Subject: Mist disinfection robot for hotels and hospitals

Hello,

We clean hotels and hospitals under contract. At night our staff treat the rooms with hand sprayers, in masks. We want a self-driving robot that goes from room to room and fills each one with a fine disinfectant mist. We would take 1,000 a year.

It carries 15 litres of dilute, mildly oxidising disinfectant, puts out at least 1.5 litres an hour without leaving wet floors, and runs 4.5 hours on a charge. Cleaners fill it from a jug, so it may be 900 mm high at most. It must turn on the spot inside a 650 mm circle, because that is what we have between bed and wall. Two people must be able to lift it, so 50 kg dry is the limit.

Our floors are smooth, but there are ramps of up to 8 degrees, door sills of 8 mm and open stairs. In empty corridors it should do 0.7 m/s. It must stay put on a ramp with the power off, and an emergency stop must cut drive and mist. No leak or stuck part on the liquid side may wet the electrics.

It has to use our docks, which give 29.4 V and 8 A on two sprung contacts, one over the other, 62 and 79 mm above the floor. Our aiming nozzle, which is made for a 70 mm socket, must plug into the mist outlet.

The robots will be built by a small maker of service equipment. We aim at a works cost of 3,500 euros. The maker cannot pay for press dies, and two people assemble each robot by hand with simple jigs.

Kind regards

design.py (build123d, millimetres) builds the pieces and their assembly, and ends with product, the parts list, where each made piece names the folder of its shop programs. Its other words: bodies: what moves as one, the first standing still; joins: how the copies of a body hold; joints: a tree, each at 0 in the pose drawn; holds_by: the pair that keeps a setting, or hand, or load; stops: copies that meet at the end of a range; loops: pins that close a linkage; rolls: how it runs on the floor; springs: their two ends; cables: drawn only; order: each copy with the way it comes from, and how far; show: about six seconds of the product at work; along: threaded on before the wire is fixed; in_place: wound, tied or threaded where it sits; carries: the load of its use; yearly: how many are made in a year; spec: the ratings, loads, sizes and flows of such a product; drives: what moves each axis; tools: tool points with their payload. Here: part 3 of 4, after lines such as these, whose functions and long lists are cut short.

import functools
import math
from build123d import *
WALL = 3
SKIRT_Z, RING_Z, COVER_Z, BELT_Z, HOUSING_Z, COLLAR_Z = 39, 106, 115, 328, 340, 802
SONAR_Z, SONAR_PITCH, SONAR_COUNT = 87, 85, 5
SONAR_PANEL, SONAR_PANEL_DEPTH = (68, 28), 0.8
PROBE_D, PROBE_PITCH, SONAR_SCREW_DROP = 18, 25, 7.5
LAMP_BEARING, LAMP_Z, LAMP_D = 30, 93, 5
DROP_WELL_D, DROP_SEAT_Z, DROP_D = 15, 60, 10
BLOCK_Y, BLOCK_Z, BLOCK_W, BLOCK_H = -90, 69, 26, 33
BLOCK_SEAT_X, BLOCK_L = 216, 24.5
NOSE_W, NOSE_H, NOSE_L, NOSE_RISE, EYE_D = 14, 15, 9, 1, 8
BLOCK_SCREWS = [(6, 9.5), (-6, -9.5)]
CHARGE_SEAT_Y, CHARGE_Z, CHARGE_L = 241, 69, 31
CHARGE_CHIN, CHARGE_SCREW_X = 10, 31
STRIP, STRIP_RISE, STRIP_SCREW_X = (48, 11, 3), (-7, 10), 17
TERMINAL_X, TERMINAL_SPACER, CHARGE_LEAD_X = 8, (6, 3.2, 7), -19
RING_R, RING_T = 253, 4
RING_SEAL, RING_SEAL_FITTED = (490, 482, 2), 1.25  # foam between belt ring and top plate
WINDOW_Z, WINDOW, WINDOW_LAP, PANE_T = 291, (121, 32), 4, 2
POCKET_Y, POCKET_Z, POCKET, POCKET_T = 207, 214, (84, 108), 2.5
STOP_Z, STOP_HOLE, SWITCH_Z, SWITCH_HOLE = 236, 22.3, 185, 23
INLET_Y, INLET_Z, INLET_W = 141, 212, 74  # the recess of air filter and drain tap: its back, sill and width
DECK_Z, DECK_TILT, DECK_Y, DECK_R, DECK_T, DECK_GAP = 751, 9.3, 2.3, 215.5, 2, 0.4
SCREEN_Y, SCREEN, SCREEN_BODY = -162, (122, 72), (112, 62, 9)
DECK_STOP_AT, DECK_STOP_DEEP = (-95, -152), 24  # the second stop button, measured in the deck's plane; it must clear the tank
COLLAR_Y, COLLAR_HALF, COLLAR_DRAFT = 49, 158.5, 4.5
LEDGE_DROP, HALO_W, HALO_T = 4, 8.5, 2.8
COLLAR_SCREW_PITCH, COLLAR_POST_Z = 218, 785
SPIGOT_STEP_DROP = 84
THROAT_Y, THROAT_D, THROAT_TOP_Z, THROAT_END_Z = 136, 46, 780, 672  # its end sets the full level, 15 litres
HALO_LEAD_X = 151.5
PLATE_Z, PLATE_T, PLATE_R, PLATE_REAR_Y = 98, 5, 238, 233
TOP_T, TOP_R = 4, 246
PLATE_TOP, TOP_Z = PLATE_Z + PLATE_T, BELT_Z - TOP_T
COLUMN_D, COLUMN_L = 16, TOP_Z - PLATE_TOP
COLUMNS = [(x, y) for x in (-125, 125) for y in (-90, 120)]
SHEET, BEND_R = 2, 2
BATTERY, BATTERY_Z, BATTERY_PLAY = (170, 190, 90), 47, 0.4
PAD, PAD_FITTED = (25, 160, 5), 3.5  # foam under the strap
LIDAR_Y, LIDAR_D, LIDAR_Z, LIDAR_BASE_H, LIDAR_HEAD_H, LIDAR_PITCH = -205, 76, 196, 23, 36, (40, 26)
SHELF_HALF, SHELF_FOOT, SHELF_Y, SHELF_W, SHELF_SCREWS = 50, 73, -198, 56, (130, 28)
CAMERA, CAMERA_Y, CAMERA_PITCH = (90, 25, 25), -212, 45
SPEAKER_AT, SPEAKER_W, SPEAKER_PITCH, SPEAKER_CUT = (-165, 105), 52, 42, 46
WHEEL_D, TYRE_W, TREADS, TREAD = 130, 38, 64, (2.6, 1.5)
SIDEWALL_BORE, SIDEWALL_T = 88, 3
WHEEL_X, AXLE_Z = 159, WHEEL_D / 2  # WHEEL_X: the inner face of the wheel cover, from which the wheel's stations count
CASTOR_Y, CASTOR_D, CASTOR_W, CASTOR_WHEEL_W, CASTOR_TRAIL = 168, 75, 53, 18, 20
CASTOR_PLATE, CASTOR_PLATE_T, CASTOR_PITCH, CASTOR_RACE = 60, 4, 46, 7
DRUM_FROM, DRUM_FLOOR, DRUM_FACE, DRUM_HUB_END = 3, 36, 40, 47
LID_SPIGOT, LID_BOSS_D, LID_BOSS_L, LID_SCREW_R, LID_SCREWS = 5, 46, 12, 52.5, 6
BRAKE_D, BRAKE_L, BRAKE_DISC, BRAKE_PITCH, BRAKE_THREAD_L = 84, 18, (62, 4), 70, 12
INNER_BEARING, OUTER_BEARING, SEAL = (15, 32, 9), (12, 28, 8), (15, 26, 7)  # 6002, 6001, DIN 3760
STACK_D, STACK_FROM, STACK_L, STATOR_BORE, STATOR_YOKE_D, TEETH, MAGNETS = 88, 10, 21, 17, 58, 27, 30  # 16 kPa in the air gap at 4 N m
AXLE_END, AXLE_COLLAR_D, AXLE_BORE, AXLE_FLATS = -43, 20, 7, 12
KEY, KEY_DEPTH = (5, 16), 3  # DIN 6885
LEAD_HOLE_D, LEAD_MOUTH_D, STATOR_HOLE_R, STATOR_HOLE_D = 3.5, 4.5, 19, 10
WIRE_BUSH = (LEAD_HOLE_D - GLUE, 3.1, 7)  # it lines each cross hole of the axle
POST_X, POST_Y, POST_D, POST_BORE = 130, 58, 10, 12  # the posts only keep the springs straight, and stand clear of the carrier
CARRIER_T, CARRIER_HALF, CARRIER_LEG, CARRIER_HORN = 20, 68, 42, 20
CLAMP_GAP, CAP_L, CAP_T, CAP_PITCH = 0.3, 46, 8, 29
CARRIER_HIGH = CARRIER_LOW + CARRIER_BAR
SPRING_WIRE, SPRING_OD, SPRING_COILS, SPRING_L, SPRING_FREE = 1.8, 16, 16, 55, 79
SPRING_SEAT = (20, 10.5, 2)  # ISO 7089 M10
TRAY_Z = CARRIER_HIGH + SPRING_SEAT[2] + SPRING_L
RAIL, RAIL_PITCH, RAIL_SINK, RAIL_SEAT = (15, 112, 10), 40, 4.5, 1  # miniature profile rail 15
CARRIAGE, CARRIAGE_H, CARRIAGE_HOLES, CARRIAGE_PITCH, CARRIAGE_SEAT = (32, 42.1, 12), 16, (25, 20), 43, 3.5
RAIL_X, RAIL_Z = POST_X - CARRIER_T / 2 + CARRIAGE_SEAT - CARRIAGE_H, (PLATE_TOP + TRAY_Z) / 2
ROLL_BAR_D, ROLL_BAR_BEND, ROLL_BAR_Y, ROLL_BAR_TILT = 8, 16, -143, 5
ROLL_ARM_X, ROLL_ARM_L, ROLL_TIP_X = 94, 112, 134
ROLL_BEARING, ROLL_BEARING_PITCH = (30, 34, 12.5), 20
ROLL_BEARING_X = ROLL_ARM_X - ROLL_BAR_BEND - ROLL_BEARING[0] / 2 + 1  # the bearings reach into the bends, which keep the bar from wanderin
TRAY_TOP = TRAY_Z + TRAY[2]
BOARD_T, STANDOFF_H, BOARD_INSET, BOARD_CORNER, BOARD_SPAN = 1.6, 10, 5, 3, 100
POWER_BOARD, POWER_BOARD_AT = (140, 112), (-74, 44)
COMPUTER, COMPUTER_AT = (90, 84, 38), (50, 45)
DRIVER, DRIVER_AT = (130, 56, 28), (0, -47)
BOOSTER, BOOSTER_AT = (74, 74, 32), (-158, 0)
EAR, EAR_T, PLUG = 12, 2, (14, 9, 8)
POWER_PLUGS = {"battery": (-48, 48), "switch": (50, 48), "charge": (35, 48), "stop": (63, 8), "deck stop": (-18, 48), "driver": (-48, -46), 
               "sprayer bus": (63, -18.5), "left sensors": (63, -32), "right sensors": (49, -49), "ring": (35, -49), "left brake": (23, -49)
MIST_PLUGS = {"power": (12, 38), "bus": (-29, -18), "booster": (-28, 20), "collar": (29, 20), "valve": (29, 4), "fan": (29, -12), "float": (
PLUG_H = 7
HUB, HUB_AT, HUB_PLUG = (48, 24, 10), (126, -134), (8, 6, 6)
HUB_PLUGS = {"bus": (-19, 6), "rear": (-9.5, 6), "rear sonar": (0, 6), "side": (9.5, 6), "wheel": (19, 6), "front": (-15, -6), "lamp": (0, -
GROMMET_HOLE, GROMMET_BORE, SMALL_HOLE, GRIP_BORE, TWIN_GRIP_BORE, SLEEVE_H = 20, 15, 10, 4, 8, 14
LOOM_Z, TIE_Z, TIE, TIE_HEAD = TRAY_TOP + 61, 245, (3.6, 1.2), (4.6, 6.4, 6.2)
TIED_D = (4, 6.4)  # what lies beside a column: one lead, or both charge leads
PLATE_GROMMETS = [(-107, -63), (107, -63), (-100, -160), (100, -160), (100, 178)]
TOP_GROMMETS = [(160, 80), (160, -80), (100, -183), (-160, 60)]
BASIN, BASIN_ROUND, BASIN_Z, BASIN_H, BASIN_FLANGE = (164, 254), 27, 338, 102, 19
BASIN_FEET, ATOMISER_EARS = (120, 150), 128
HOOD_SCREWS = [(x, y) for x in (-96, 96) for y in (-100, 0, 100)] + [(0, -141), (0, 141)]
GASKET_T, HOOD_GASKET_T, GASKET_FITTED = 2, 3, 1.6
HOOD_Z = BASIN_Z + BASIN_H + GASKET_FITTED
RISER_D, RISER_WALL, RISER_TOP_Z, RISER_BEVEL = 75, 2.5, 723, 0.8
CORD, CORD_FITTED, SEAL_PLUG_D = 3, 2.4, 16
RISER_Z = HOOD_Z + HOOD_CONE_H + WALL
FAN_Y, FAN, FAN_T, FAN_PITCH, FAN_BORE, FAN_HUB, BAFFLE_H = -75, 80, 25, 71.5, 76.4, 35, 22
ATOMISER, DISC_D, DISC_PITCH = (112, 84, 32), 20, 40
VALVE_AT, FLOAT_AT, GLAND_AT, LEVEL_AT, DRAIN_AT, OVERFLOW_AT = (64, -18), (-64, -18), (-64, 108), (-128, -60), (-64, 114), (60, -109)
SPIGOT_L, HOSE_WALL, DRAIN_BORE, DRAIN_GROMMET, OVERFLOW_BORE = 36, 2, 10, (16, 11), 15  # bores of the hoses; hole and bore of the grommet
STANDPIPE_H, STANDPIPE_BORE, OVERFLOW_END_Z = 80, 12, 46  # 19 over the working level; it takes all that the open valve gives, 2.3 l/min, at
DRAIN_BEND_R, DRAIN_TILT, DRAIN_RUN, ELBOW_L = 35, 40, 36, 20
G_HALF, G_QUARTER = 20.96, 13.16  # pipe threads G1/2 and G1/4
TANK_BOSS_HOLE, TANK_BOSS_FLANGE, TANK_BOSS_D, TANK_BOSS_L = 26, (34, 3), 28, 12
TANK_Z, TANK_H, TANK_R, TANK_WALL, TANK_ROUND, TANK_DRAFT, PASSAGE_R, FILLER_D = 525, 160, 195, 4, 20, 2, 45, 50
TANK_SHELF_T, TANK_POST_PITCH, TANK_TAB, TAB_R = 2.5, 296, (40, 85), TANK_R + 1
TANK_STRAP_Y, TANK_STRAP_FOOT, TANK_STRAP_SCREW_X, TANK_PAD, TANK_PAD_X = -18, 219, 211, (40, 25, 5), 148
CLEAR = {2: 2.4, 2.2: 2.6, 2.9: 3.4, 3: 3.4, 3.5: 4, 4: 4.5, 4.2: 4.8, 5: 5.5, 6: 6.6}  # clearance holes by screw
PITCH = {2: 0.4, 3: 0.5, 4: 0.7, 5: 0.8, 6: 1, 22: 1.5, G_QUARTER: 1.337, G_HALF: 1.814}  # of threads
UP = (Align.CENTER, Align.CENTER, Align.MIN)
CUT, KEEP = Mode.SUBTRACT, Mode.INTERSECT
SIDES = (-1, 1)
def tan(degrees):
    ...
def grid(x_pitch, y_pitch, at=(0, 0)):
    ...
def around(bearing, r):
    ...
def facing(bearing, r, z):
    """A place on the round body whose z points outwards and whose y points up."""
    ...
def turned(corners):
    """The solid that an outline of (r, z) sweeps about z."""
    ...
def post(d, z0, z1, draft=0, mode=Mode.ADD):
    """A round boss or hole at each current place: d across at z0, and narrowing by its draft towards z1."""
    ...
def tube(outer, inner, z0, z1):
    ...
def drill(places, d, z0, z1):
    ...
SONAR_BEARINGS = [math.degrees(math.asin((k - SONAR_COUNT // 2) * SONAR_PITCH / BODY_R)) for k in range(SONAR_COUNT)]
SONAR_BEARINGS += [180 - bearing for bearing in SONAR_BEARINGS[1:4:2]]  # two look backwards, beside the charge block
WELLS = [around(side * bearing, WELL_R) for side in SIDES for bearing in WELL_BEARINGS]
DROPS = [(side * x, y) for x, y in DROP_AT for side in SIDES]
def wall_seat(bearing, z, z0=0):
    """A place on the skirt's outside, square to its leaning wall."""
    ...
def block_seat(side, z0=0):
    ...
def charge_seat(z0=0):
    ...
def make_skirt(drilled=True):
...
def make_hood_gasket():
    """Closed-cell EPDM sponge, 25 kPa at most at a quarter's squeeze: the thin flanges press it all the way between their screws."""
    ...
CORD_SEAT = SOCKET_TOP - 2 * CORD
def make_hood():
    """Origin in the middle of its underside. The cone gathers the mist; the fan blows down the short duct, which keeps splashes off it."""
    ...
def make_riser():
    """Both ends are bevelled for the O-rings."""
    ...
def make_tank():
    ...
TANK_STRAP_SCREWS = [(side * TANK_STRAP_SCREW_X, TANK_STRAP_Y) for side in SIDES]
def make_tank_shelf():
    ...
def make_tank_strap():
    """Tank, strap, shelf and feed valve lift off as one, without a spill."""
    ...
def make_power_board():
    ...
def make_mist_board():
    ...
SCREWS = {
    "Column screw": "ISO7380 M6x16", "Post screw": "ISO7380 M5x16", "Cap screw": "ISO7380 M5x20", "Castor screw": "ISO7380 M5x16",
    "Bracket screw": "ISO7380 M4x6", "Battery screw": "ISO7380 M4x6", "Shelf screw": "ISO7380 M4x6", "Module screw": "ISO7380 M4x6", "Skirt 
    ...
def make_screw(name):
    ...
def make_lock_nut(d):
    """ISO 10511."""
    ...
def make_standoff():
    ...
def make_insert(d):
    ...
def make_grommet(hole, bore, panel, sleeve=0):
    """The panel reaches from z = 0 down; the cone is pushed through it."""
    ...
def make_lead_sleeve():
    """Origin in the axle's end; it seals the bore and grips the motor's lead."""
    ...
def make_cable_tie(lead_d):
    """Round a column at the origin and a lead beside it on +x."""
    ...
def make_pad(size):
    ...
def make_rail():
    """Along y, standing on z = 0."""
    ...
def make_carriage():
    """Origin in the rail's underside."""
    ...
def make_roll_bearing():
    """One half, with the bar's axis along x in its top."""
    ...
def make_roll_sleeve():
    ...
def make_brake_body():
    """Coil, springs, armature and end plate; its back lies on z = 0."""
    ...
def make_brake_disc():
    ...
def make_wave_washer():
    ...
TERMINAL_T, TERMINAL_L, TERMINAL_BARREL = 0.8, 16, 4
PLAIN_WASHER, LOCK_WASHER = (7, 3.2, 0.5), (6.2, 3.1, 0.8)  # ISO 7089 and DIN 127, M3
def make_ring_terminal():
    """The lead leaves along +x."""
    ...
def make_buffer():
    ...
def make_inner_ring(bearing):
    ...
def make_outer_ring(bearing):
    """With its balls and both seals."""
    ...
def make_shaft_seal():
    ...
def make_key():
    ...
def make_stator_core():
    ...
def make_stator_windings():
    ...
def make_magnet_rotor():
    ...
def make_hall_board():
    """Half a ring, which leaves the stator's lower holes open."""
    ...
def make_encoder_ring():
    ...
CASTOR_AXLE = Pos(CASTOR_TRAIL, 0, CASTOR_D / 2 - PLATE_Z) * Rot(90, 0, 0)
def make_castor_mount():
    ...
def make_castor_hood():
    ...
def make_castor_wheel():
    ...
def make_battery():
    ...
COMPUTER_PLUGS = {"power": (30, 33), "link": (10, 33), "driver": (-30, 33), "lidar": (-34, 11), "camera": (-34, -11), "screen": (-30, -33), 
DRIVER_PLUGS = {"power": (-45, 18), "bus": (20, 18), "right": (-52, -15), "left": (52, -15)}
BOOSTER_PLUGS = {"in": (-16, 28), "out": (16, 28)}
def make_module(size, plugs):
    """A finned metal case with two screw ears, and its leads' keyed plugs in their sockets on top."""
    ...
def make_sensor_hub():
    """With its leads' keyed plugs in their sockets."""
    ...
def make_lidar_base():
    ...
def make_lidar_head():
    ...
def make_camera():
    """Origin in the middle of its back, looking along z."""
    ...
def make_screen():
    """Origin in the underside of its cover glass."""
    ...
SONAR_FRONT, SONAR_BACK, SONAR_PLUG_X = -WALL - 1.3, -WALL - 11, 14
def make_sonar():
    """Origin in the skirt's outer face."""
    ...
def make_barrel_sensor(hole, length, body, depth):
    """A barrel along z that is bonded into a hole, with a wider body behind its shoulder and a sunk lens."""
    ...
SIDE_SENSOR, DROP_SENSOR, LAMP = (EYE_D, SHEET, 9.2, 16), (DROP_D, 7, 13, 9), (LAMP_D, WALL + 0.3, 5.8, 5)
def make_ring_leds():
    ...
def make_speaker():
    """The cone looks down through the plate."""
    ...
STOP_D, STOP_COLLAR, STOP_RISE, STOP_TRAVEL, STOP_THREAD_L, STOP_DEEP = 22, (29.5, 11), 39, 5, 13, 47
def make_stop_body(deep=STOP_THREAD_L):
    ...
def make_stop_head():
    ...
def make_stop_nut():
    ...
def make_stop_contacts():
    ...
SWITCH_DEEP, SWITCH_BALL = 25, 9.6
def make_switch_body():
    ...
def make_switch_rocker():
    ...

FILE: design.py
def make_fan_frame():
    """The outlet face lies on z = 0."""
    with BuildPart() as frame:
        with BuildSketch(Plane.XY, Plane.XY.offset(FAN_T - 4)):
            RectangleRounded(FAN, FAN, 3.5)
        extrude(amount=4)
        tube(FAN - 0.4, FAN_BORE, 0, FAN_T)
        post(FAN_HUB, 0, 3)
        with PolarLocations(0, 2, 0, 180):
            Box(FAN_BORE + 1, 4, 3, align=UP)
        drill(grid(FAN_PITCH, FAN_PITCH), 4.3, 0, FAN_T)
    return frame.part


def make_fan_rotor():
    with BuildPart() as rotor:
        with PolarLocations(FAN_HUB / 2 + 8, 7), Locations(Pos(0, 0, 14) * Rot(45, 0, 0)):
            Box(20, 23, 1.2)
        post(FAN_HUB, 3.4, FAN_T - 0.5)
    return rotor.part


ATOMISER_GLAND = (-48, 34)


def make_atomiser():
    with BuildPart() as unit:
        with BuildSketch():
            RectangleRounded(*ATOMISER[:2], 8)
        extrude(amount=ATOMISER[2])
        with Locations((0, 0, ATOMISER_BOSS_H)):
            Box(ATOMISER_EARS + 12, 14, SHEET, align=UP)
        drill([(x, 0) for x, _ in ATOMISER_SCREWS], CLEAR[3.5], 0, ATOMISER[2])
        with GridLocations(DISC_PITCH, DISC_PITCH, 2, 2):  # each disc lies under a threaded ring
            post(DISC_D + 8, ATOMISER[2], ATOMISER[2] + 1)
            post(DISC_D - 2, ATOMISER[2] - 4, ATOMISER[2] + 1, mode=CUT)
        with Locations(ATOMISER_GLAND):
            post(11, ATOMISER[2], ATOMISER[2] + 8)
    return unit.part


TANK_SEAL_Z = TANK_Z - TANK_BOSS_L - GASKET_FITTED  # where the shoulders of valve and level switch lie
VALVE_L, VALVE_COIL, STUB_L = TANK_SEAL_Z - HOOD_Z - WALL - 2, (28, 48), 13


def make_tank_boss():
    """Origin in the tank's underside, to which its flange is spin-welded."""
    bore, flange = G_HALF / 2, TANK_BOSS_FLANGE[0] / 2
    return turned([(bore, -TANK_BOSS_L), (TANK_BOSS_D / 2, -TANK_BOSS_L), (TANK_BOSS_D / 2, -TANK_BOSS_FLANGE[1]), (flange, -TANK_BOSS_FLANGE[1]), (flange, 0),
                   (TANK_BOSS_HOLE / 2, 0), (TANK_BOSS_HOLE / 2, TANK_WALL), (bore, TANK_WALL)])


def screwed_end():
    """A hexagon under z = 0 and a male G1/2 over it."""
    with BuildPart() as end:
        with BuildSketch():
            RegularPolygon(TANK_BOSS_D / 2, 6, major_radius=False)
        extrude(amount=-8)
        post(G_HALF, 0, STUB_L)
    return end.part


def make_valve():
    """Origin in the shoulder under its thread; the open outlet lies in a grommet of the hood."""
    outlet = -VALVE_L - 14
    with BuildPart() as valve:
        add(screwed_end())
        add(turned([(0, outlet), (SEAL_PLUG_D / 2, outlet, 1), (SEAL_PLUG_D / 2, -VALVE_L), (12, -VALVE_L), (12, 0), (0, 0)]))
        with Locations(Pos(0, 0, -VALVE_L / 2) * Rot(0, 90, 0)):
            post(18, 0, 18)
            post(VALVE_COIL[0], 16, VALVE_COIL[1])
        post(6, outlet, STUB_L, mode=CUT)
    return valve.part


def make_float_switch():
    """The lower float keeps the level; the upper one breaks the valve's supply."""
    plug = SEAL_PLUG_D / 2
    floats = [corner for low, high in ((-55, -42), (-39, -26)) for corner in ((3, low), (7, low), (7, high), (3, high))]
    return turned([(0, -62), (3, -62), *floats, (3, -10), (plug - 1, -10), (plug + 0.6, -7.2), (plug, -7.2), (plug, 0), (11, 0), (11, 8, 2), (0, 8)])


LEVEL_DEEP = 16


def make_level_switch():
    with BuildPart() as switch:
        add(screwed_end())
        add(turned([(0, -LEVEL_DEEP), (9, -LEVEL_DEEP, 2), (9, STUB_L), (6, STUB_L), (6, STUB_L + 6), (0, STUB_L + 12)]))
    return switch.part


def make_o_ring(bore):
    with BuildPart() as o_ring:
        Torus((bore + CORD) / 2, CORD / 2)
    return o_ring.part


HOSE_TOP_Z, TAIL_L, CLIP_W = TOP_Z - 3, 19, 6
ELBOW_TAIL = Pos(0, 0, -ELBOW_L - SHEET) * Rot(0, 0, DRAIN_TILT) * Rot(-90, 0, 0)
HOSE_FROM = DRAIN_RUN - TAIL_L - 3  # along the elbow's tail


def make_overflow_hose():
    return ring(OVERFLOW_BORE + 2 * HOSE_WALL, OVERFLOW_BORE, HOSE_TOP_Z - OVERFLOW_END_Z)


def make_duckbill():
    r = OVERFLOW_BORE / 2 + 0.4
    return turned([(r - 3, -12), (r - 2, -12), (r, -2), (r + 1.5, -2), (r + 1.5, 0), (r, 0), (r, 14, 1), (r - 1.8, 14), (r - 1.8, -2)])


def make_drain_hose():
    """Origin in its upper end."""
    with BuildPart() as hose:
        with BuildLine(Plane.XZ) as path:
            drop = Line((0, 0), (0, DRAIN_BEND_Z - HOSE_TOP_Z))
            bend = JernArc(drop @ 1, (0, -1), DRAIN_BEND_R, -DRAIN_TILT)
            Line(bend @ 1, bend @ 1 + (bend % 1) * (DRAIN_RUN - HOSE_FROM))
        with BuildSketch():
            Circle(DRAIN_BORE / 2 + HOSE_WALL)
            Circle(DRAIN_BORE / 2, mode=CUT)
        sweep(path=path.wire())
    return hose.part


def make_hose_clip(bore):
    hose = bore + 2 * HOSE_WALL
    with BuildPart() as clip:
        with Locations((0, hose / 2 + 1)):
            Box(5, 4, CLIP_W, align=UP)
        tube(hose + 1, hose - 0.4, 0, CLIP_W)
    return clip.part


TAP_BORE, TAP_THREAD_L, TAP_BALL, TAP_BALL_AT, TAP_BODY, TAP_STEM_D = 8, 9, 15, 24, (22, 40), 8


def make_drain_elbow():
    """Elbow and tap have their origin in the bracket's outer face, which they clamp between them; z points out and y up."""
    with BuildPart() as elbow:
        with BuildSketch(Plane.XY.offset(-SHEET)):
            RegularPolygon(17 / 2, 6, major_radius=False)
        extrude(amount=-6)
        post(G_QUARTER, -SHEET, TAP_THREAD_L)
        post(15, -SHEET, -SHEET - ELBOW_L - 7)
        with Locations(ELBOW_TAIL):
            post(13, 0, HOSE_FROM)
            post(DRAIN_BORE + 1, HOSE_FROM, HOSE_FROM + TAIL_L)
            post(TAP_BORE - 1, 0, HOSE_FROM + TAIL_L, mode=CUT)
        post(TAP_BORE, -SHEET - ELBOW_L - TAP_BORE / 2, TAP_THREAD_L, mode=CUT)
    return elbow.part


def make_tap_body():
    with BuildPart() as body:
        post(TAP_BODY[0], 0, TAP_BODY[1])
        chamfer(body.edges().sort_by(Axis.Z)[-1], 3)
        post(DRAIN_BORE + 1, TAP_BODY[1], TAP_BODY[1] + TAIL_L)
        with Locations(Pos(0, 0, TAP_BALL_AT) * Rot(-90, 0, 0)):
            post(TAP_STEM_D + 6, 0, TAP_BODY[0] / 2 + 3)
            post(TAP_STEM_D + 0.04, 0, TAP_BODY[0], mode=CUT)
            Sphere(TAP_BALL / 2 + 0.02, mode=CUT)
        post(G_QUARTER, 0, TAP_THREAD_L + 2, mode=CUT)
        post(TAP_BORE, 0, TAP_BODY[1] + TAIL_L, mode=CUT)
    return body.part


def make_tap_handle():
    neck = TAP_BODY[0] / 2 + 3.2
    with BuildPart() as handle:
        Sphere(TAP_BALL / 2)
        post(TAP_STEM_D, 0, neck)
        with BuildSketch(Plane.XY.offset(neck)):
            SlotOverall(32, 6)
            Circle(6)
        extrude(amount=12)
        Cylinder(TAP_BORE / 2, TAP_BALL, rotation=(0, 90, 0), mode=CUT)
    return handle.part


# ======== Places: the first of each pair is on the robot's right (-x), or at its front

FLIP = Rot(180, 0, 0)
WHEELS = [Pos(side * WHEEL_X, 0, AXLE_Z) * Rot(0, 0, side * 90) * Rot(90, 0, 0) for side in SIDES]
CASTORS = [Pos(0, side * CASTOR_Y, PLATE_Z) * Rot(0, 0, 90 - side * 90) for side in SIDES]
CARRIERS = [place * Pos(0, 0, CARRIER_AT - CARRIER_T / 2) for place in WHEELS]
RAILS = [place * Pos(0, RAIL_Z - AXLE_Z, RAIL_X - WHEEL_X) for place in WHEELS]
CAPS = [Pos(side * POST_X, 0, AXLE_Z - AXLE_FLATS / 2 - CAP_T) * Rot(0, 0, 90) for side in SIDES]
SONARS = [wall_seat(bearing, SONAR_Z) for bearing in SONAR_BEARINGS]
LAMPS = [wall_seat(side * LAMP_BEARING, LAMP_Z) * Pos(0, 0, -WALL) for side in SIDES]
EYES = [block_seat(side) * Pos(0, NOSE_RISE, BLOCK_L + NOSE_L - SHEET) for side in SIDES]
HUBS = [(side * HUB_AT[0], HUB_AT[1]) for side in SIDES]
STOP_PLACE, SWITCH_PLACE = facing(180, POCKET_Y, STOP_Z), facing(180, POCKET_Y, SWITCH_Z)
DECK_STOP_PLACE = deck_place() * Pos(*DECK_STOP_AT)
CAMERA_PLACE = facing(0, -CAMERA_Y, WINDOW_Z)
TERMINALS = [charge_seat() * Pos(TERMINAL_X, y, CHARGE_L) * Rot(0, 180, 0) for y in STRIP_RISE]
TERMINAL_TOP = TERMINAL_SPACER[2] + TERMINAL_T
COVER_SCREW_PLACES = [Pos(x, 0, COVER_Z + z) * Rot(-90, 0, 0) for x, z in COVER_SCREWS]
TAP_PLACE = facing(180, TAP_Y, TAP_Z) * Pos(-TAP_X, 0)
TAP_HANDLE_PLACE = TAP_PLACE * Pos(0, 0, TAP_BALL_AT) * Rot(-90, 0, 0)
CLIP_Z = HOSE_TOP_Z - 2 * CLIP_W
SCREEN_PLACE = deck_place(DECK_T) * Pos(0, SCREEN_Y * DECK_STRETCH)
TIES = [Pos(x, y, TIE_Z) * Rot(0, 0, turn) for (x, y), turn in zip(COLUMNS, (0, 180, 180, 180))]
HOOD_TOP, POWER_BOARD_Z = HOOD_Z + WALL, TRAY_TOP + STANDOFF_H


def at_height(points, z, turn=Pos()):
    return [Pos(x, y, z) * turn for x, y in points]


def screws(name, places):
    return [place * make_screw(SCREWS[name]) for place in places]


if __name__ == "__main__":
    side_block, charge_strip, cover_bracket, column, tank_post, guide_post = make_side_block(), make_charge_strip(), make_cover_bracket(), make_column(), make_tank_post(), make_guide_post()
    carrier, axle_cap, spring, stop_washer, buffer = make_carrier(), make_axle_cap(), make_spring(), make_stop_washer(), make_buffer()
    rail_post, rail, carriage, roll_bearing, roll_sleeve = make_rail_post(), make_rail(), make_carriage(), make_roll_bearing(), make_roll_sleeve()
    brake_body, brake_disc, wave_washer, large_insert, small_insert = make_brake_body(), make_brake_disc(), make_wave_washer(), make_insert(4), make_insert(3)
    terminal_spacer, ring_terminal, plain_washer, lock_washer = ring(*TERMINAL_SPACER), make_ring_terminal(), ring(*PLAIN_WASHER), ring(*LOCK_WASHER)
    tank_boss, tank_seal, tank_pad, hose_clip = make_tank_boss(), ring(TANK_BOSS_D, G_HALF, GASKET_T), make_pad(TANK_PAD), make_hose_clip(DRAIN_BORE)
    spring_seat, wire_bush = ring(*SPRING_SEAT), ring(*WIRE_BUSH)
    axle, drum, wheel_cover, tyre, key, shaft_seal = make_axle(), make_drum(), make_wheel_cover(), make_tyre(), make_key(), make_shaft_seal()
    stator_core, stator_windings, magnet_rotor, hall_board, encoder_ring = make_stator_core(), make_stator_windings(), make_magnet_rotor(), make_hall_board(), make_encoder_ring()
    cover_cone, cover_cup, drum_cone, drum_cup = make_inner_ring(INNER_BEARING), make_outer_ring(INNER_BEARING), make_inner_ring(OUTER_BEARING), make_outer_ring(OUTER_BEARING)
    castor_mount, castor_hood, castor_wheel, standoff, sonar, sensor_hub = make_castor_mount(), make_castor_hood(), make_castor_wheel(), make_standoff(), make_sonar(), make_sensor_hub()
    side_sensor, drop_sensor, lamp = make_barrel_sensor(*SIDE_SENSOR), make_barrel_sensor(*DROP_SENSOR), make_barrel_sensor(*LAMP)
    base_grommet, thick_grommet, thin_grommet = (make_grommet(GROMMET_HOLE, GROMMET_BORE, panel) for panel in (PLATE_T, TOP_T, WALL))
    motor_grommet, lead_sleeve, cable_tie = make_grommet(GROMMET_HOLE, TWIN_GRIP_BORE, PLATE_T), make_lead_sleeve(), make_cable_tie(TIED_D[0])
    sleeve_grommet = make_grommet(GROMMET_HOLE, GROMMET_BORE, TOP_T, SLEEVE_H)
    castor_nut, buffer_nut = make_lock_nut(5), make_lock_nut(4)

    assembly = Compound(children=[
        Pos(0, 0, PLATE_Z) * make_base_plate(),  # Base plate-1
        Pos(0, 0, TOP_Z) * make_top_plate(),  # Top plate-1
        Pos(0, 0, TRAY_Z) * make_board_tray(),  # Board tray-1
        *[place * column for place in at_height(COLUMNS, PLATE_TOP)],  # Column
        *[place * tank_post for place in at_height(TANK_POSTS, BELT_Z)],  # Tank post
        *screws("Column screw", at_height(COLUMNS, PLATE_Z, FLIP) + at_height(COLUMNS, BELT_Z) + at_height(TANK_POSTS, TOP_Z, FLIP) + at_height(TANK_POSTS, TANK_Z)),  # Column screw
        *[place * cover_bracket for place in LOWER_BRACKETS + UPPER_BRACKETS],  # Cover bracket
        *screws("Bracket screw", [place * Pos(*at, SHEET) for place in LOWER_BRACKETS + UPPER_BRACKETS for at in BRACKET_HOLES] + at_height(CAMERA_SCREWS + plan([TAP_BRACKET_PLACE], TAP_BRACKET_HOLES), TOP_Z - SHEET, FLIP)),  # Bracket screw
        *[place * base_grommet for place in at_height(PLATE_GROMMETS[2:], PLATE_TOP)],  # Base grommet
        *[place * thick_grommet for place in at_height(TRAY_GROMMETS, TRAY_TOP) + at_height([OVERFLOW_AT], BELT_Z)],  # Thick grommet
        *[place * sleeve_grommet for place in at_height(TOP_GROMMETS, BELT_Z)],  # Sleeve grommet
        *[place * thin_grommet for place in at_height([VALVE_AT, FLOAT_AT], HOOD_TOP)],  # Thin grommet
        *[place * motor_grommet for place in at_height(PLATE_GROMMETS[:2], PLATE_TOP)],  # Motor grommet
        *[place * cable_tie for place in TIES[:3]],  # Cable tie
        TIES[3] * make_cable_tie(TIED_D[1]),  # Charge lead tie-1
        *[place * castor_mount for place in CASTORS],  # Castor mount
        *[place * castor_hood for place in CASTORS],  # Castor hood
        *[place * CASTOR_AXLE * turn * castor_wheel for place in CASTORS for turn in (Pos(), FLIP)],  # Castor wheel
        *screws("Castor screw", at_height(CASTOR_SCREWS, PLATE_TOP)),  # Castor screw
        *[place * castor_nut for place in at_height(CASTOR_SCREWS, PLATE_Z - CASTOR_PLATE_T, FLIP)],  # Castor nut
        *[place * guide_post for place in at_height(POSTS, PLATE_TOP)],  # Guide post
        *screws("Post screw", at_height(POSTS, PLATE_Z, FLIP) + at_height(POSTS, TRAY_TOP) + at_height(RAIL_POST_SCREWS, PLATE_Z, FLIP) + at_height(RAIL_POST_SCREWS, TRAY_TOP)),  # Post screw
        *[place * stop_washer for place in at_height(POSTS, PLATE_TOP)],  # Stop washer
        *[place * spring_seat for place in at_height(POSTS, CARRIER_HIGH)],  # Spring seat
        *[place * spring for place in at_height(POSTS, TRAY_Z - SPRING_L)],  # Spring
        *[place * buffer for place in at_height(BUFFERS, TRAY_Z)],  # Buffer
        *[place * buffer_nut for place in at_height(BUFFERS, TRAY_TOP)],  # Buffer nut
        *[place * rail_post for place in RAILS],  # Rail post
        *[place * rail for place in RAILS],  # Rail
        *screws("Rail screw", [place * Pos(*at, RAIL[2] - RAIL_SINK) for place in RAILS for at in RAIL_HOLES]),  # Rail screw
        *[place * Pos(*at, CARRIAGE_SEAT - CARRIAGE_H) * carriage for place in CARRIERS for at in CARRIAGES],  # Carriage
        *[place * carrier for place in CARRIERS],  # Carrier
        *screws("Carriage screw", [place * Pos(*at, CARRIER_T) for place in CARRIERS for at in CARRIAGE_SCREWS]),  # Carriage screw
        ROLL_BAR_PLACE * make_anti_roll_bar(),  # Anti-roll bar-1
        *[ROLL_BAR_PLACE * Pos(side * (ROLL_TIP_X - 1), ROLL_ARM_L) * Rot(0, -side * 90, 0) * roll_sleeve for side in SIDES],  # Roll sleeve
        *[Pos(side * ROLL_BEARING_X, ROLL_BAR_Y, PLATE_TOP + ROLL_BEARING[2]) * turn * roll_bearing for turn in (Pos(), FLIP) for side in SIDES],  # Roll bearing
        *screws("Bearing screw", at_height(ROLL_BEARING_SCREWS, PLATE_TOP + 2 * ROLL_BEARING[2])),  # Bearing screw
        *[place * Pos(0, 0, CARRIER_T) * brake_body for place in CARRIERS],  # Brake body
        *[place * Pos(0, 0, CARRIER_T) * brake_disc for place in CARRIERS],  # Brake disc
        *screws("Brake screw", [place * Pos(*at) * FLIP for place in CARRIERS for at in BRAKE_HOLES]),  # Brake screw
        *[place * axle_cap for place in CAPS],  # Axle cap
        *screws("Cap screw", [place * Pos(*at) * FLIP for place in CAPS for at in CAP_HOLES]),  # Cap screw
        *[place * axle for place in WHEELS],  # Axle
        *[place * Pos(0, 0, AXLE_END) * lead_sleeve for place in WHEELS],  # Lead sleeve
        *[place * Pos(0, side * AXLE_BORE / 2, LEAD_HOLE_AT) * Rot(-side * 90, 0, 0) * wire_bush for place in WHEELS for side in SIDES],  # Wire bush
        *[place * Pos(0, STATOR_BORE / 2 - KEY_DEPTH, KEY_AT) * Rot(-90, 0, 90) * key for place in WHEELS],  # Key
        *[place * Pos(0, 0, STACK_FROM) * stator_core for place in WHEELS],  # Stator core
        *[place * Pos(0, 0, STACK_FROM) * stator_windings for place in WHEELS],  # Stator windings
        *[place * Pos(0, 0, STACK_FROM) * hall_board for place in WHEELS],  # Hall board
        *[place * Pos(0, 0, STACK_FROM) * magnet_rotor for place in WHEELS],  # Magnet rotor
        *[place * Pos(0, 0, LID_SHOULDER) * cover_cone for place in WHEELS],  # Cover bearing inner ring
        *[place * Pos(0, 0, LID_SHOULDER) * cover_cup for place in WHEELS],  # Cover bearing outer ring
        *[place * Pos(0, 0, DRUM_FLOOR) * drum_cone for place in WHEELS],  # Drum bearing inner ring
        *[place * Pos(0, 0, DRUM_FLOOR) * drum_cup for place in WHEELS],  # Drum bearing outer ring
        *[place * Pos(0, 0, WAVE_SEAT) * wave_washer for place in WHEELS],  # Wave washer
        *[place * Pos(0, 0, -LID_BOSS_L) * shaft_seal for place in WHEELS],  # Shaft seal
        *[place * Pos(0, 0, LID_SPIGOT) * encoder_ring for place in WHEELS],  # Encoder ring
        *[place * drum for place in WHEELS],  # Drum
        *[place * wheel_cover for place in WHEELS],  # Wheel cover
        *[place * Pos(0, 0, DRUM_FACE + SIDEWALL_T - TYRE_W / 2) * tyre for place in WHEELS],  # Tyre
        *screws("Wheel screw", [place * Pos(*at) * FLIP for place in WHEELS for at in LID_HOLES]),  # Wheel screw
        Pos(0, 0, BATTERY_Z) * make_battery(),  # Battery-1
        Pos(0, 0, PLATE_Z) * Rot(180, 0, 90) * make_battery_cradle(),  # Battery cradle-1
        Pos(0, 0, PLATE_TOP) * Rot(0, 0, 90) * make_battery_strap(),  # Battery strap-1
        Pos(0, 0, BATTERY_Z + BATTERY[2] + (PAD_FITTED - PAD[2]) / 2) * make_pad(PAD),  # Battery pad-1
        *screws("Battery screw", at_height(CRADLE_SCREWS, PLATE_Z - SHEET, FLIP) + at_height(STRAP_SCREWS, PLATE_TOP + SHEET)),  # Battery screw
        Pos(*POWER_BOARD_AT, POWER_BOARD_Z) * make_power_board(),  # Power board-1
        MIST_BOARD_PLACE * make_mist_board(),  # Mist board-1
        *[place * standoff for place in at_height(BOARD_TRAY_TAPS[3], TRAY_TOP) + at_height(TOP_PLATE_TAPS[3], TOP_Z, FLIP)],  # Standoff
        *screws("Board screw", at_height(BOARD_TRAY_TAPS[3], POWER_BOARD_Z + BOARD_T) + at_height(TOP_PLATE_TAPS[3], TOP_Z - STANDOFF_H - BOARD_T, FLIP)),  # Board screw
        COMPUTER_PLACE * make_module(COMPUTER, COMPUTER_PLUGS),  # Computer-1
        DRIVER_PLACE * make_module(DRIVER, DRIVER_PLUGS),  # Motor driver-1
        BOOSTER_PLACE * make_module(BOOSTER, BOOSTER_PLUGS),  # Step-up converter-1
        *screws("Module screw", [place * Pos(*at, EAR_T) for place, size in ((COMPUTER_PLACE, COMPUTER), (DRIVER_PLACE, DRIVER), (BOOSTER_PLACE, BOOSTER)) for at in ear_holes(size)]),  # Module screw
        Pos(0, SHELF_Y, PLATE_TOP) * make_lidar_shelf(),  # Lidar shelf-1
        *screws("Shelf screw", at_height(grid(*SHELF_SCREWS, (0, SHELF_Y)), PLATE_TOP + SHEET)),  # Shelf screw
        Pos(0, LIDAR_Y, LIDAR_Z) * make_lidar_base(),  # Lidar base-1
        Pos(0, LIDAR_Y, LIDAR_Z + LIDAR_BASE_H) * make_lidar_head(),  # Lidar head-1
        Pos(0, CAMERA_Y, TOP_Z) * Rot(0, 180, 0) * make_camera_bracket(),  # Camera bracket-1
        CAMERA_PLACE * make_camera(),  # Depth camera-1
        Pos(*SPEAKER_AT, PLATE_TOP) * make_speaker(),  # Speaker-1
        *screws("Sensor screw", at_height(grid(*LIDAR_PITCH, (0, LIDAR_Y)), LIDAR_Z - SHEET, FLIP) + [CAMERA_PLACE * Pos(x, 0, -SHEET) * FLIP for x, _ in CAMERA_SCREWS] + at_height(SPEAKER_SCREWS, PLATE_TOP + SHEET)),  # Sensor screw
        *[place * sensor_hub for place in at_height(HUBS, SKIRT_Z + WALL)],  # Sensor hub
        Pos(0, 0, BASIN_Z) * make_mist_tray(),  # Mist tray-1
        Pos(0, 0, HOOD_Z - (HOOD_GASKET_T + GASKET_FITTED) / 2) * make_hood_gasket(),  # Hood gasket-1

        Pos(0, 0, HOOD_Z) * make_hood(),  # Hood-1
        *[place * large_insert for place in at_height(HOOD_SCREWS, BASIN_Z + BASIN_H) + at_height(FOOT_SCREWS, BELT_Z, FLIP)],  # Large insert
        *screws("Hood screw", at_height(HOOD_SCREWS, HOOD_TOP)),  # Hood screw
        Pos(0, COLLAR_Y, BASIN_Z + WALL) * make_atomiser(),  # Atomiser-1
        *screws("Atomiser screw", at_height(ATOMISER_SCREWS, BASIN_Z + WALL + ATOMISER_BOSS_H + SHEET)),  # Atomiser screw
        Pos(*GLAND_AT, HOOD_TOP) * make_grommet(GROMMET_HOLE, GRIP_BORE, WALL),  # Lead grommet-1
        Pos(0, FAN_Y, HOOD_TOP) * make_fan_frame(),  # Fan frame-1
        Pos(0, FAN_Y, HOOD_TOP) * make_fan_rotor(),  # Fan rotor-1
        *screws("Fan screw", at_height(FAN_SCREWS, HOOD_TOP + FAN_T)),  # Fan screw
        *[place * tank_boss for place in at_height([VALVE_AT, LEVEL_AT], TANK_Z)],  # Tank boss
        *[place * tank_seal for place in at_height([VALVE_AT, LEVEL_AT], TANK_SEAL_Z + (GASKET_FITTED - GASKET_T) / 2)],  # Tank seal
        Pos(*VALVE_AT, TANK_SEAL_Z) * make_valve(),  # Feed valve-1
        Pos(*FLOAT_AT, HOOD_TOP + 2) * make_float_switch(),  # Float switch-1
        Pos(*LEVEL_AT, TANK_SEAL_Z) * make_level_switch(),  # Level switch-1
        Pos(0, COLLAR_Y, RISER_Z) * make_riser(),  # Riser-1
        Pos(0, COLLAR_Y, HOOD_Z + CORD_SEAT + CORD / 2) * make_o_ring(RISER_D),  # Riser seal-1
        Pos(0, COLLAR_Y, COLLAR_Z - SPIGOT_STEP_DROP - CORD / 2) * make_o_ring(RISER_D - 2 * RISER_WALL - 2 * CORD),  # Funnel seal-1
        Pos(*DRAIN_AT, BELT_Z) * make_grommet(*DRAIN_GROMMET, TOP_T),  # Drain grommet-1
        Pos(*DRAIN_AT, HOSE_TOP_Z) * make_drain_hose(),  # Drain hose-1
        *[place * hose_clip for place in (Pos(*DRAIN_AT, CLIP_Z), TAP_PLACE * ELBOW_TAIL * Pos(0, 0, HOSE_FROM + CLIP_W))],  # Hose clip
        TAP_BRACKET_PLACE * make_tap_bracket(),  # Tap bracket-1
        TAP_PLACE * make_drain_elbow(),  # Drain elbow-1
        TAP_PLACE * make_tap_body(),  # Drain tap body-1
        TAP_HANDLE_PLACE * make_tap_handle(),  # Drain tap handle-1
        Pos(*OVERFLOW_AT, OVERFLOW_END_Z) * make_overflow_hose(),  # Overflow hose-1
        Pos(*OVERFLOW_AT, CLIP_Z) * make_hose_clip(OVERFLOW_BORE),  # Overflow clip-1
        Pos(*OVERFLOW_AT, OVERFLOW_END_Z) * make_duckbill(),  # Duckbill-1
        Pos(0, 0, TANK_Z - TANK_SHELF_T) * make_tank_shelf(),  # Tank shelf-1
        Pos(0, 0, TANK_Z) * make_tank(),  # Tank-1
        Pos(0, TANK_STRAP_Y, TANK_Z) * make_tank_strap(),  # Tank strap-1
        *[Pos(side * TANK_PAD_X, TANK_STRAP_Y, TANK_Z + TANK_H + (PAD_FITTED - TANK_PAD[2]) / 2) * tank_pad for side in SIDES],  # Tank pad
        *screws("Strap screw", at_height(TANK_STRAP_SCREWS, TANK_Z + SHEET)),  # Strap screw
        Pos(0, THROAT_Y, TANK_Z + TANK_H) * make_grommet(FILLER_D, THROAT_D - 5, TANK_WALL),  # Filler grommet-1
        Pos(0, 0, HOUSING_Z) * make_housing(),  # Housing-1
        Pos(0, 0, BELT_Z) * make_belt_ring(),  # Belt ring-1
        Pos(0, 0, BELT_Z) * ring(*RING_SEAL),  # Ring seal-1
        *screws("Foot screw", at_height(grid(*BASIN_FEET), TOP_Z, FLIP)),  # Foot screw
        *screws("Housing screw", at_height(FOOT_SCREWS, TOP_Z, FLIP)),  # Housing screw
        deck_place(DECK_T) * make_deck(),  # Deck-1
        SCREEN_PLACE * make_screen(),  # Screen-1
        Pos(0, COLLAR_Y, COLLAR_Z) * make_collar(),  # Collar-1
        *screws("Collar screw", at_height([(x, COLLAR_Y + y) for x, y in COLLAR_SCREWS], COLLAR_POST_Z - WALL, FLIP)),  # Collar screw
        Pos(0, COLLAR_Y, COLLAR_Z - LEDGE_DROP) * make_collar_leds(),  # Collar LEDs-1
        Pos(0, COLLAR_Y, COLLAR_Z - HALO_T) * make_collar_light(),  # Collar light-1
        Pos(0, THROAT_Y, THROAT_TOP_Z) * make_filler_bung(),  # Filler bung-1
        Pos(0, THROAT_Y, THROAT_END_Z + SHEET) * make_vent_pipe(),  # Vent pipe-1
        Pos(0, COLLAR_Y, COLLAR_Z) * make_grille(),  # Grille-1
        Pos(0, 0, SKIRT_Z) * make_skirt(),  # Skirt-1
        *screws("Skirt screw", at_height(WELLS, PLATE_Z - WALL, FLIP)),  # Skirt screw
        *[place * sonar for place in SONARS],  # Sonar
        *screws("Sonar screw", [place * Pos(0, -SONAR_SCREW_DROP, -SONAR_PANEL_DEPTH) for place in SONARS]),  # Sonar screw
        *[place * lamp for place in LAMPS],  # Marker lamp
        *[place * drop_sensor for place in at_height(DROPS, DROP_SEAT_Z + WALL, FLIP)],  # Drop sensor
        *[block_seat(side) * side_block for side in SIDES],  # Side block
        *[place * side_sensor for place in EYES],  # Side sensor
        *screws("Side block screw", [block_seat(side) * Pos(*at, -WALL) * FLIP for side in SIDES for at in BLOCK_SCREWS]),  # Side block screw
        charge_seat() * make_charge_block(),  # Charge block-1
        *[charge_seat() * Pos(0, y, CHARGE_L) * charge_strip for y in STRIP_RISE],  # Charge strip
        *screws("Strip screw", [charge_seat() * Pos(side * STRIP_SCREW_X, y, CHARGE_L - WALL) * FLIP for y in STRIP_RISE for side in SIDES]),  # Strip screw
        *[place * terminal_spacer for place in TERMINALS],  # Terminal spacer
        *[place * Pos(0, 0, TERMINAL_SPACER[2]) * ring_terminal for place in TERMINALS],  # Ring terminal
        *[place * Pos(0, 0, TERMINAL_TOP) * plain_washer for place in TERMINALS],  # Terminal washer
        *[place * Pos(0, 0, TERMINAL_TOP + PLAIN_WASHER[2]) * lock_washer for place in TERMINALS],  # Lock washer
        *screws("Terminal screw", [place * Pos(0, 0, TERMINAL_TOP + PLAIN_WASHER[2] + LOCK_WASHER[2]) for place in TERMINALS]),  # Terminal screw
        *screws("Charge block screw", [charge_seat() * Pos(side * CHARGE_SCREW_X, STRIP_RISE[1], -WALL) * FLIP for side in SIDES]),  # Charge block screw
        Pos(0, 0, RING_Z) * make_light_ring(),  # Light ring-1
        Pos(0, 0, RING_Z + WALL) * make_ring_leds(),  # Ring LEDs-1
        Pos(0, 0, COVER_Z) * make_front_cover(),  # Front cover-1
        Pos(0, 0, WINDOW_Z) * make_camera_window(),  # Camera window-1
        Pos(0, 0, COVER_Z) * make_rear_cover(),  # Rear cover-1
        Pos(TAP_X, INLET_Y, FILTER_Z) * make_air_filter(),  # Air filter-1
        *[place * Pos(0, 0, -SHEET / 2) * small_insert for place in COVER_SCREW_PLACES],  # Small insert
        *screws("Cover screw", [place * Pos(0, 0, SHEET / 2 + POCKET_T) for place in COVER_SCREW_PLACES]),  # Cover screw
        STOP_PLACE * make_stop_body(),  # Stop button body-1
        STOP_PLACE * make_stop_head(),  # Stop button head-1
        STOP_PLACE * make_stop_nut(),  # Stop button nut-1
        STOP_PLACE * make_stop_contacts(),  # Stop button contacts-1
        DECK_STOP_PLACE * make_stop_body(DECK_STOP_DEEP),  # Deck stop body-1
        DECK_STOP_PLACE * make_stop_head(),  # Deck stop head-1
        DECK_STOP_PLACE * Pos(0, 0, POCKET_T - DECK_T - WALL) * make_stop_nut(),  # Deck stop nut-1
        SWITCH_PLACE * make_switch_body(),  # Power switch body-1
        SWITCH_PLACE * make_switch_rocker(),  # Power switch rocker-1
    ])


# ======== Leads


def lead(d, *corners, finish="black rubber", body="frame", last=None):
    """A sheathed lead with all its cores, or one coloured wire, along straight runs, each corner bent to four diameters where the runs leave room; its last point may ride on another body."""
    points = [Vector(c) for c in corners]
    ways = [(b - a).normalized() for a, b in zip(points, points[1:])]
    through = [(points[0], ways[0])]
    for k, (before, after) in enumerate(zip(ways, ways[1:]), 1):
        room = [(points[k + i] - points[k]).length * (0.95 if k + i in (0, len(ways)) else 0.48) for i in SIDES]
        back = min(4 * d * tan(before.get_angle(after) / 2), *room)
        through += [(points[k] - before * back, before), (points[k] + after * back, after)]
    rows = [[body, [round(v, 1) for v in at], [round(v, 3) for v in way]] for at, way in through + [(points[-1], ways[-1])]]
    rows[-1][0] = last or body
    return {"d": d, "finish": finish, "through": rows}


def twin(d, *corners, across=(1, 0, 0)):
    """A red and a black wire side by side."""
    def beside(side):
        return [Vector(c) + (Vector(across) + Vector(0, 0, 0 < k < len(corners) - 1)) * (side * 0.6 * d) for k, c in enumerate(corners)]
    return [lead(d, *beside(1), finish="red plastic"), lead(d, *beside(-1), finish="black plastic")]


def spot(place, *at):
    return tuple((place * Pos(*at)).position)


def power(name):
    return POWER_BOARD_AT[0] + POWER_PLUGS[name][0], POWER_BOARD_AT[1] + POWER_PLUGS[name][1], POWER_BOARD_Z + BOARD_T + PLUG_H


def mist(name):
    return spot(MIST_BOARD_PLACE, *MIST_PLUGS[name], BOARD_T + PLUG_H)


def computer(name):
    return spot(COMPUTER_PLACE, *COMPUTER_PLUGS[name], COMPUTER[2] + PLUG[2])


def driver(name):
    return spot(DRIVER_PLACE, *DRIVER_PLUGS[name], DRIVER[2] + PLUG[2])


def booster(name):
    return spot(BOOSTER_PLACE, *BOOSTER_PLUGS[name], BOOSTER[2] + PLUG[2])


def rise(point, z):
    """From a plug straight up or down to a height."""
    return [point, (*point[:2], z)]


def land(point, z):
    return rise(point, z)[::-1]


def upright(at, z0, z1):
    return [(*at, z0), (*at, z1)]


def tied(k, aside=0):
    """Where a lead runs up beside a column."""
    return spot(TIES[k], (COLUMN_D + TIED_D[k == 3]) / 2, aside)[:2]


def through_plate(name, k, dx, dy, low, high):
    """From a plug of the mist board down, across, and up through a grommet of the top plate."""
    return rise(mist(name), low) + upright((TOP_GROMMETS[k][0] + dx, TOP_GROMMETS[k][1] + dy), low, high)


def wheel_leads(k, side, name):
    """The leads of motor and brake, each with a loop for the suspension, and the motor's cores: three phases through the stator to the links, and a flat cable to the sensors."""
    x, y = TRAY_GROMMETS[k]
    carrier, sheath_end, brake_x = f"{name} carrier", -8, side * (POST_X + (CARRIER_T + BRAKE_L) / 2)
    phases = [[(u, v, sheath_end), (u, v, LEAD_HOLE_AT + v), (u, v - STATOR_HOLE_R, LEAD_HOLE_AT + v), (2 * u, -STATOR_HOLE_R, STACK_TO + 2.5), (2 * u, -STATOR_YOKE_D / 2 - 1, STACK_TO + 1.5)]
              for u, v in ((-0.75, -0.4), (0, 0.9), (0.75, -0.4))]
    sensors = [(0, 2, sheath_end), (0, 2, LEAD_HOLE_AT), (0, AXLE_COLLAR_D / 2 + 5, STACK_FROM - BOARD_T - 0.6)]
    return [
        lead(5, *rise(driver(name), LOOM_Z), *upright((x - side * 1.5, y), LOOM_Z, 62), (side * 95, -24, 56), (side * 96, 0, AXLE_Z), spot(WHEELS[k], 0, 0, AXLE_END + 4), last=carrier),
        lead(5, spot(WHEELS[k], 0, 0, AXLE_END + 4), spot(WHEELS[k], 0, 0, sheath_end), body=carrier),
        *[lead(1.4, *[spot(WHEELS[k], *at) for at in way], finish=f"{colour} plastic", body=carrier) for way, colour in zip(phases, ("yellow", "green", "blue"))],
        lead(1, *[spot(WHEELS[k], *at) for at in sensors], finish="grey plastic", body=carrier),
        lead(3, *rise(power(f"{name} brake"), LOOM_Z + 7), *upright((x + side * 2.5, y), LOOM_Z + 7, 64), (brake_x, -72, AXLE_Z + 12), (brake_x, 2 - BRAKE_D / 2, AXLE_Z + 12), last=carrier),
    ]


def skirt_leads(k, side, name):
    """The lead to a sensor hub, and its seven branches, which are cut to length and taped to the skirt's floor where they lie on it."""
    def hub(plug):
        return side * (HUB_AT[0] + HUB_PLUGS[plug][0]), HUB_AT[1] + HUB_PLUGS[plug][1], SKIRT_Z + WALL + HUB[2] + HUB_PLUG[2]
    sonar, behind = SONARS[k * (SONAR_COUNT - 1)], SONARS[SONAR_COUNT + k]
    level, floor, body = DROP_SEAT_Z + 8, SKIRT_Z + WALL + 1.5, DROP_SENSOR[2] / 2
    front, wheel, rear = DROPS[k::2]
    return [
        lead(4, *rise(power(f"{name} sensors"), LOOM_Z + 12 + 5 * k), *upright(tied(2 * k), LOOM_Z + 12 + 5 * k, 160), *upright(PLATE_GROMMETS[2 + k], 150, 76), *land(hub("bus"), 76)),
        lead(2.5, *rise(hub("side"), BLOCK_Z + NOSE_RISE), (side * 140, BLOCK_Y, BLOCK_Z + NOSE_RISE), spot(EYES[k], 0, 0, -SIDE_SENSOR[3])),
        lead(2.5, *rise(hub("front"), level), (front[0], -175, level), (front[0], front[1] + body, level)),
        lead(2.5, *rise(hub("wheel"), level), (wheel[0] - side * 0.7 * body, wheel[1] - 0.7 * body, level)),
        lead(2.5, *rise(hub("rear"), level), (side * 92, -100, level), (side * 92, -66, floor), (side * 92, 110, floor), (rear[0], 175, level), (rear[0], rear[1] - body, level)),
        *twin(1.4, *rise(hub("lamp"), 74), spot(LAMPS[k], 0, 0, -40), spot(LAMPS[k], 0, 0, -LAMP[3])),
        lead(2.5, *rise(hub("sonar"), SONAR_Z), spot(sonar, side * SONAR_PLUG_X, 0, -30), spot(sonar, side * SONAR_PLUG_X, 0, SONAR_BACK)),
        lead(2.5, *rise(hub("rear sonar"), level), (side * 96.5, -96, level), (side * 96.5, -62, floor), (side * 96.5, 110, floor), *[spot(behind, -side * SONAR_PLUG_X, *at) for at in ((-37, -30), (0, -30), (0, SONAR_BACK))]),
    ]


def leads():
    rear, low = PLATE_GROMMETS[4], LOOM_Z - 6
    base = [
        *twin(4, *rise((-60, 70, BATTERY_Z + BATTERY[2]), 185), *upright((-164, 84), 185, LOOM_Z), *land(power("battery"), LOOM_Z), across=(0, 1, 0)),
        *twin(2.5, spot(SWITCH_PLACE, 0, 0, -SWITCH_DEEP), (0, 150, SWITCH_Z), *upright((-24, 122), SWITCH_Z, LOOM_Z), *land(power("switch"), LOOM_Z)),
        lead(4, spot(STOP_PLACE, 0, 12, -STOP_DEEP), *upright((0, 125), STOP_Z + 12, LOOM_Z + 3), *land(power("stop"), LOOM_Z + 3)),
        *twin(4, *rise(power("driver"), low), *land(driver("power"), low), across=(0, 1, 0)),
        *twin(2.5, *rise(power("computer"), low + 3), *land(computer("power"), low + 3), across=(0, 1, 0)),
        lead(3, *rise(power("link"), LOOM_Z + 1), *land(computer("link"), LOOM_Z + 1)),
        lead(3, *rise(computer("driver"), LOOM_Z + 1), *land(driver("bus"), LOOM_Z + 1)),
        lead(3.5, (0, LIDAR_Y + LIDAR_D / 2 + PLUG[1] / 2, LIDAR_Z + 8), *upright((0, -115), LIDAR_Z + 8, LOOM_Z + 23), *land(computer("lidar"), LOOM_Z + 23)),
        lead(3.5, spot(CAMERA_PLACE, 39, 0, 0), (39, -100, WINDOW_Z + 3), *land(computer("camera"), WINDOW_Z + 3)),
        lead(2, *rise((*SPEAKER_AT, PLATE_TOP + 32), 160), *upright(tied(1, 1.5), 175, LOOM_Z + 20), (-135, 85, LOOM_Z + 20), *land(computer("speaker"), LOOM_Z + 20)),
        lead(3, spot(facing(-150, RING_R - RING_T - 2, RING_Z + 6), 0, 0), (*around(-150, 220), RING_Z + 6), *upright(tied(1, -1), 185, LOOM_Z + 23), (-135, 85, LOOM_Z + 23), *land(power("ring"), LOOM_Z + 23)),
        lead(4, *rise(computer("screen"), LOOM_Z + 25), *upright(TOP_GROMMETS[2], LOOM_Z + 25, TANK_Z + TANK_H + 14), *land(spot(SCREEN_PLACE, 40, 10, -SCREEN_BODY[2]), TANK_Z + TANK_H + 14)),
        lead(4, *rise(power("deck stop"), TOP_Z - 10), (88, -60, TOP_Z - 10), *upright((TOP_GROMMETS[2][0] - 5, TOP_GROMMETS[2][1]), TOP_Z - 10, TANK_Z + TANK_H + 7), *land(spot(DECK_STOP_PLACE, 0, 0, -DECK_STOP_DEEP), TANK_Z + TANK_H + 7)),
    ]
    for k, terminal in enumerate(TERMINALS):
        barrel, turn = (spot(terminal, x, 0, TERMINAL_SPACER[2] + TERMINAL_BARREL / 2) for x in (TERMINAL_L - 4, TERMINAL_X - CHARGE_LEAD_X))
        plug, column, way, top = power("charge"), (tied(3)[0] + 3.2 * k - 1.6, tied(3)[1]), (rear[0] + 5 * k - 2.5, rear[1]), LOOM_Z + 11 + 4 * k
        base.append(lead(3, barrel, turn, (turn[0], 229, turn[2]), (62, 212, turn[2]), *upright(way, turn[2], 140), *upright(column, 190, top), *land((plug[0] + 5 * k - 2.5, *plug[1:]), top), finish=("red plastic", "black plastic")[k]))
    base += [lead(2.5, spot(a, SONAR_PLUG_X, 0, SONAR_BACK), spot(a, SONAR_PLUG_X, 0, -26), spot(b, -SONAR_PLUG_X, 0, -26), spot(b, -SONAR_PLUG_X, 0, SONAR_BACK)) for a, b in zip(SONARS, SONARS[1:SONAR_COUNT])]
    for k, (side, name) in enumerate(zip(SIDES, ("right", "left"))):
        base += wheel_leads(k, side, name) + skirt_leads(k, side, name)
    gland, coil_z = (ATOMISER_GLAND[0], COLLAR_Y + ATOMISER_GLAND[1], BASIN_Z + WALL + ATOMISER[2] + 8), TANK_SEAL_Z - VALVE_L / 2
    sprayer = [
        lead(5, *rise(power("sprayer"), low), (-70, 45, low), (105, 45, low), *land(mist("power"), low)),
        lead(3.5, *rise(power("sprayer bus"), low - 4), (110, 26, low - 4), *land(mist("bus"), low - 4)),
        *twin(2.5, *rise(mist("booster"), LOOM_Z), (-95, 26, LOOM_Z), *land(booster("in"), LOOM_Z - 12), across=(0, 1, 0)),
        lead(5, *rise(booster("out"), LOOM_Z - 12), *upright(TOP_GROMMETS[3], LOOM_Z - 12, 475), *upright(GLAND_AT, 475, 424), *land(gland, 398)),
        *twin(1.4, *through_plate("fan", 1, -4, -3, LOOM_Z + 4, HOOD_TOP + 8), (60, FAN_Y, HOOD_TOP + 8), (FAN / 2, FAN_Y, HOOD_TOP + 2), across=(0, 1, 0)),
        *twin(1.4, *through_plate("valve", 1, -4, 3, LOOM_Z, coil_z), (150, VALVE_AT[1], coil_z), (VALVE_AT[0] + VALVE_COIL[1], VALVE_AT[1], coil_z), across=(1, 1, 0)),
        lead(3, *through_plate("float", 1, 3, -3, LOOM_Z + 4, 500), (60, -48, 500), *land((*FLOAT_AT, HOOD_TOP + 10), 500)),
        lead(3, *through_plate("level", 1, 3, 3, LOOM_Z + 8, 484), *land((*LEVEL_AT, TANK_SEAL_Z - LEVEL_DEEP), 484)),
        *twin(1.4, *through_plate("collar", 0, -4, 0, LOOM_Z + 6, 400), *upright((205, COLLAR_Y), 440, 700), *upright((125, COLLAR_Y), 710, 768), *upright((HALO_LEAD_X, COLLAR_Y), 772, COLLAR_Z - LEDGE_DROP), across=(0, 1, 0)),
    ]
    return base + sprayer


# ======== Product

ABOVE, BELOW, FRONT, REAR = [0, 0, 1], [0, 0, -1], [0, -1, 0], [0, 1, 0]
DECK_UP = list(Plane(deck_place()).z_dir)
WHITE, BLACK, ICE = "#f2f2f2 plastic", "#1e1e1e plastic", "#9fdcf5 plastic"


def made(name, material, finish):
    return {name: {"folder": name.lower().replace(" ", "_").replace("-", "_"), "material": material, "finish": finish}}


def bought(name, what, material, finish, grams, **more):
    return {name: {"bought": what, "material": material, "finish": finish, "grams": grams, **more}}


def thread(d, points, z0, z1, male=False):
    return [{"male": male, "d": d, "pitch": PITCH[d], "from": [x, y, z0], "to": [x, y, z1]} for x, y in points]


def nth(name, first, last=None):
    return [f"{name}-{k}" for k in range(first, (last or first) + 1)]


def put(copies, way=None, travel=30):
    return {"put": [copies] if isinstance(copies, str) else copies} | ({"from": list(way), "travel": travel} if way else {})


def group(name, *steps):
    return {"group": name, "steps": list(steps)}


def outwards(place, way=1):
    return [round(way * v, 4) for v in Plane(place).z_dir]


def rail_steps(n, name):
    out = outwards(WHEELS[n - 1])
    return [
        group(f"{name} rail", put(f"Rail post-{n}"), put(f"Rail-{n}", out, 10), put(nth("Rail screw", 3 * n - 2, 3 * n), out, 20), put(f"Carriage-{2 * n - 1}", ABOVE, 110), put(f"Carriage-{2 * n}", ABOVE, 70)),
        put(f"@{name} rail", ABOVE), put(nth("Post screw", 2 * n + 7, 2 * n + 8), BELOW),
    ]


def carrier_steps(n):
    """It comes down through the wheel's opening, and goes inwards over the tip of the anti-roll bar."""
    out = outwards(WHEELS[n - 1])
    return [put(f"Carrier-{n}") | {"path": [[25 * v for v in out], [0, 0, 160]]}, put(nth("Carriage screw", 8 * n - 7, 8 * n), out)]
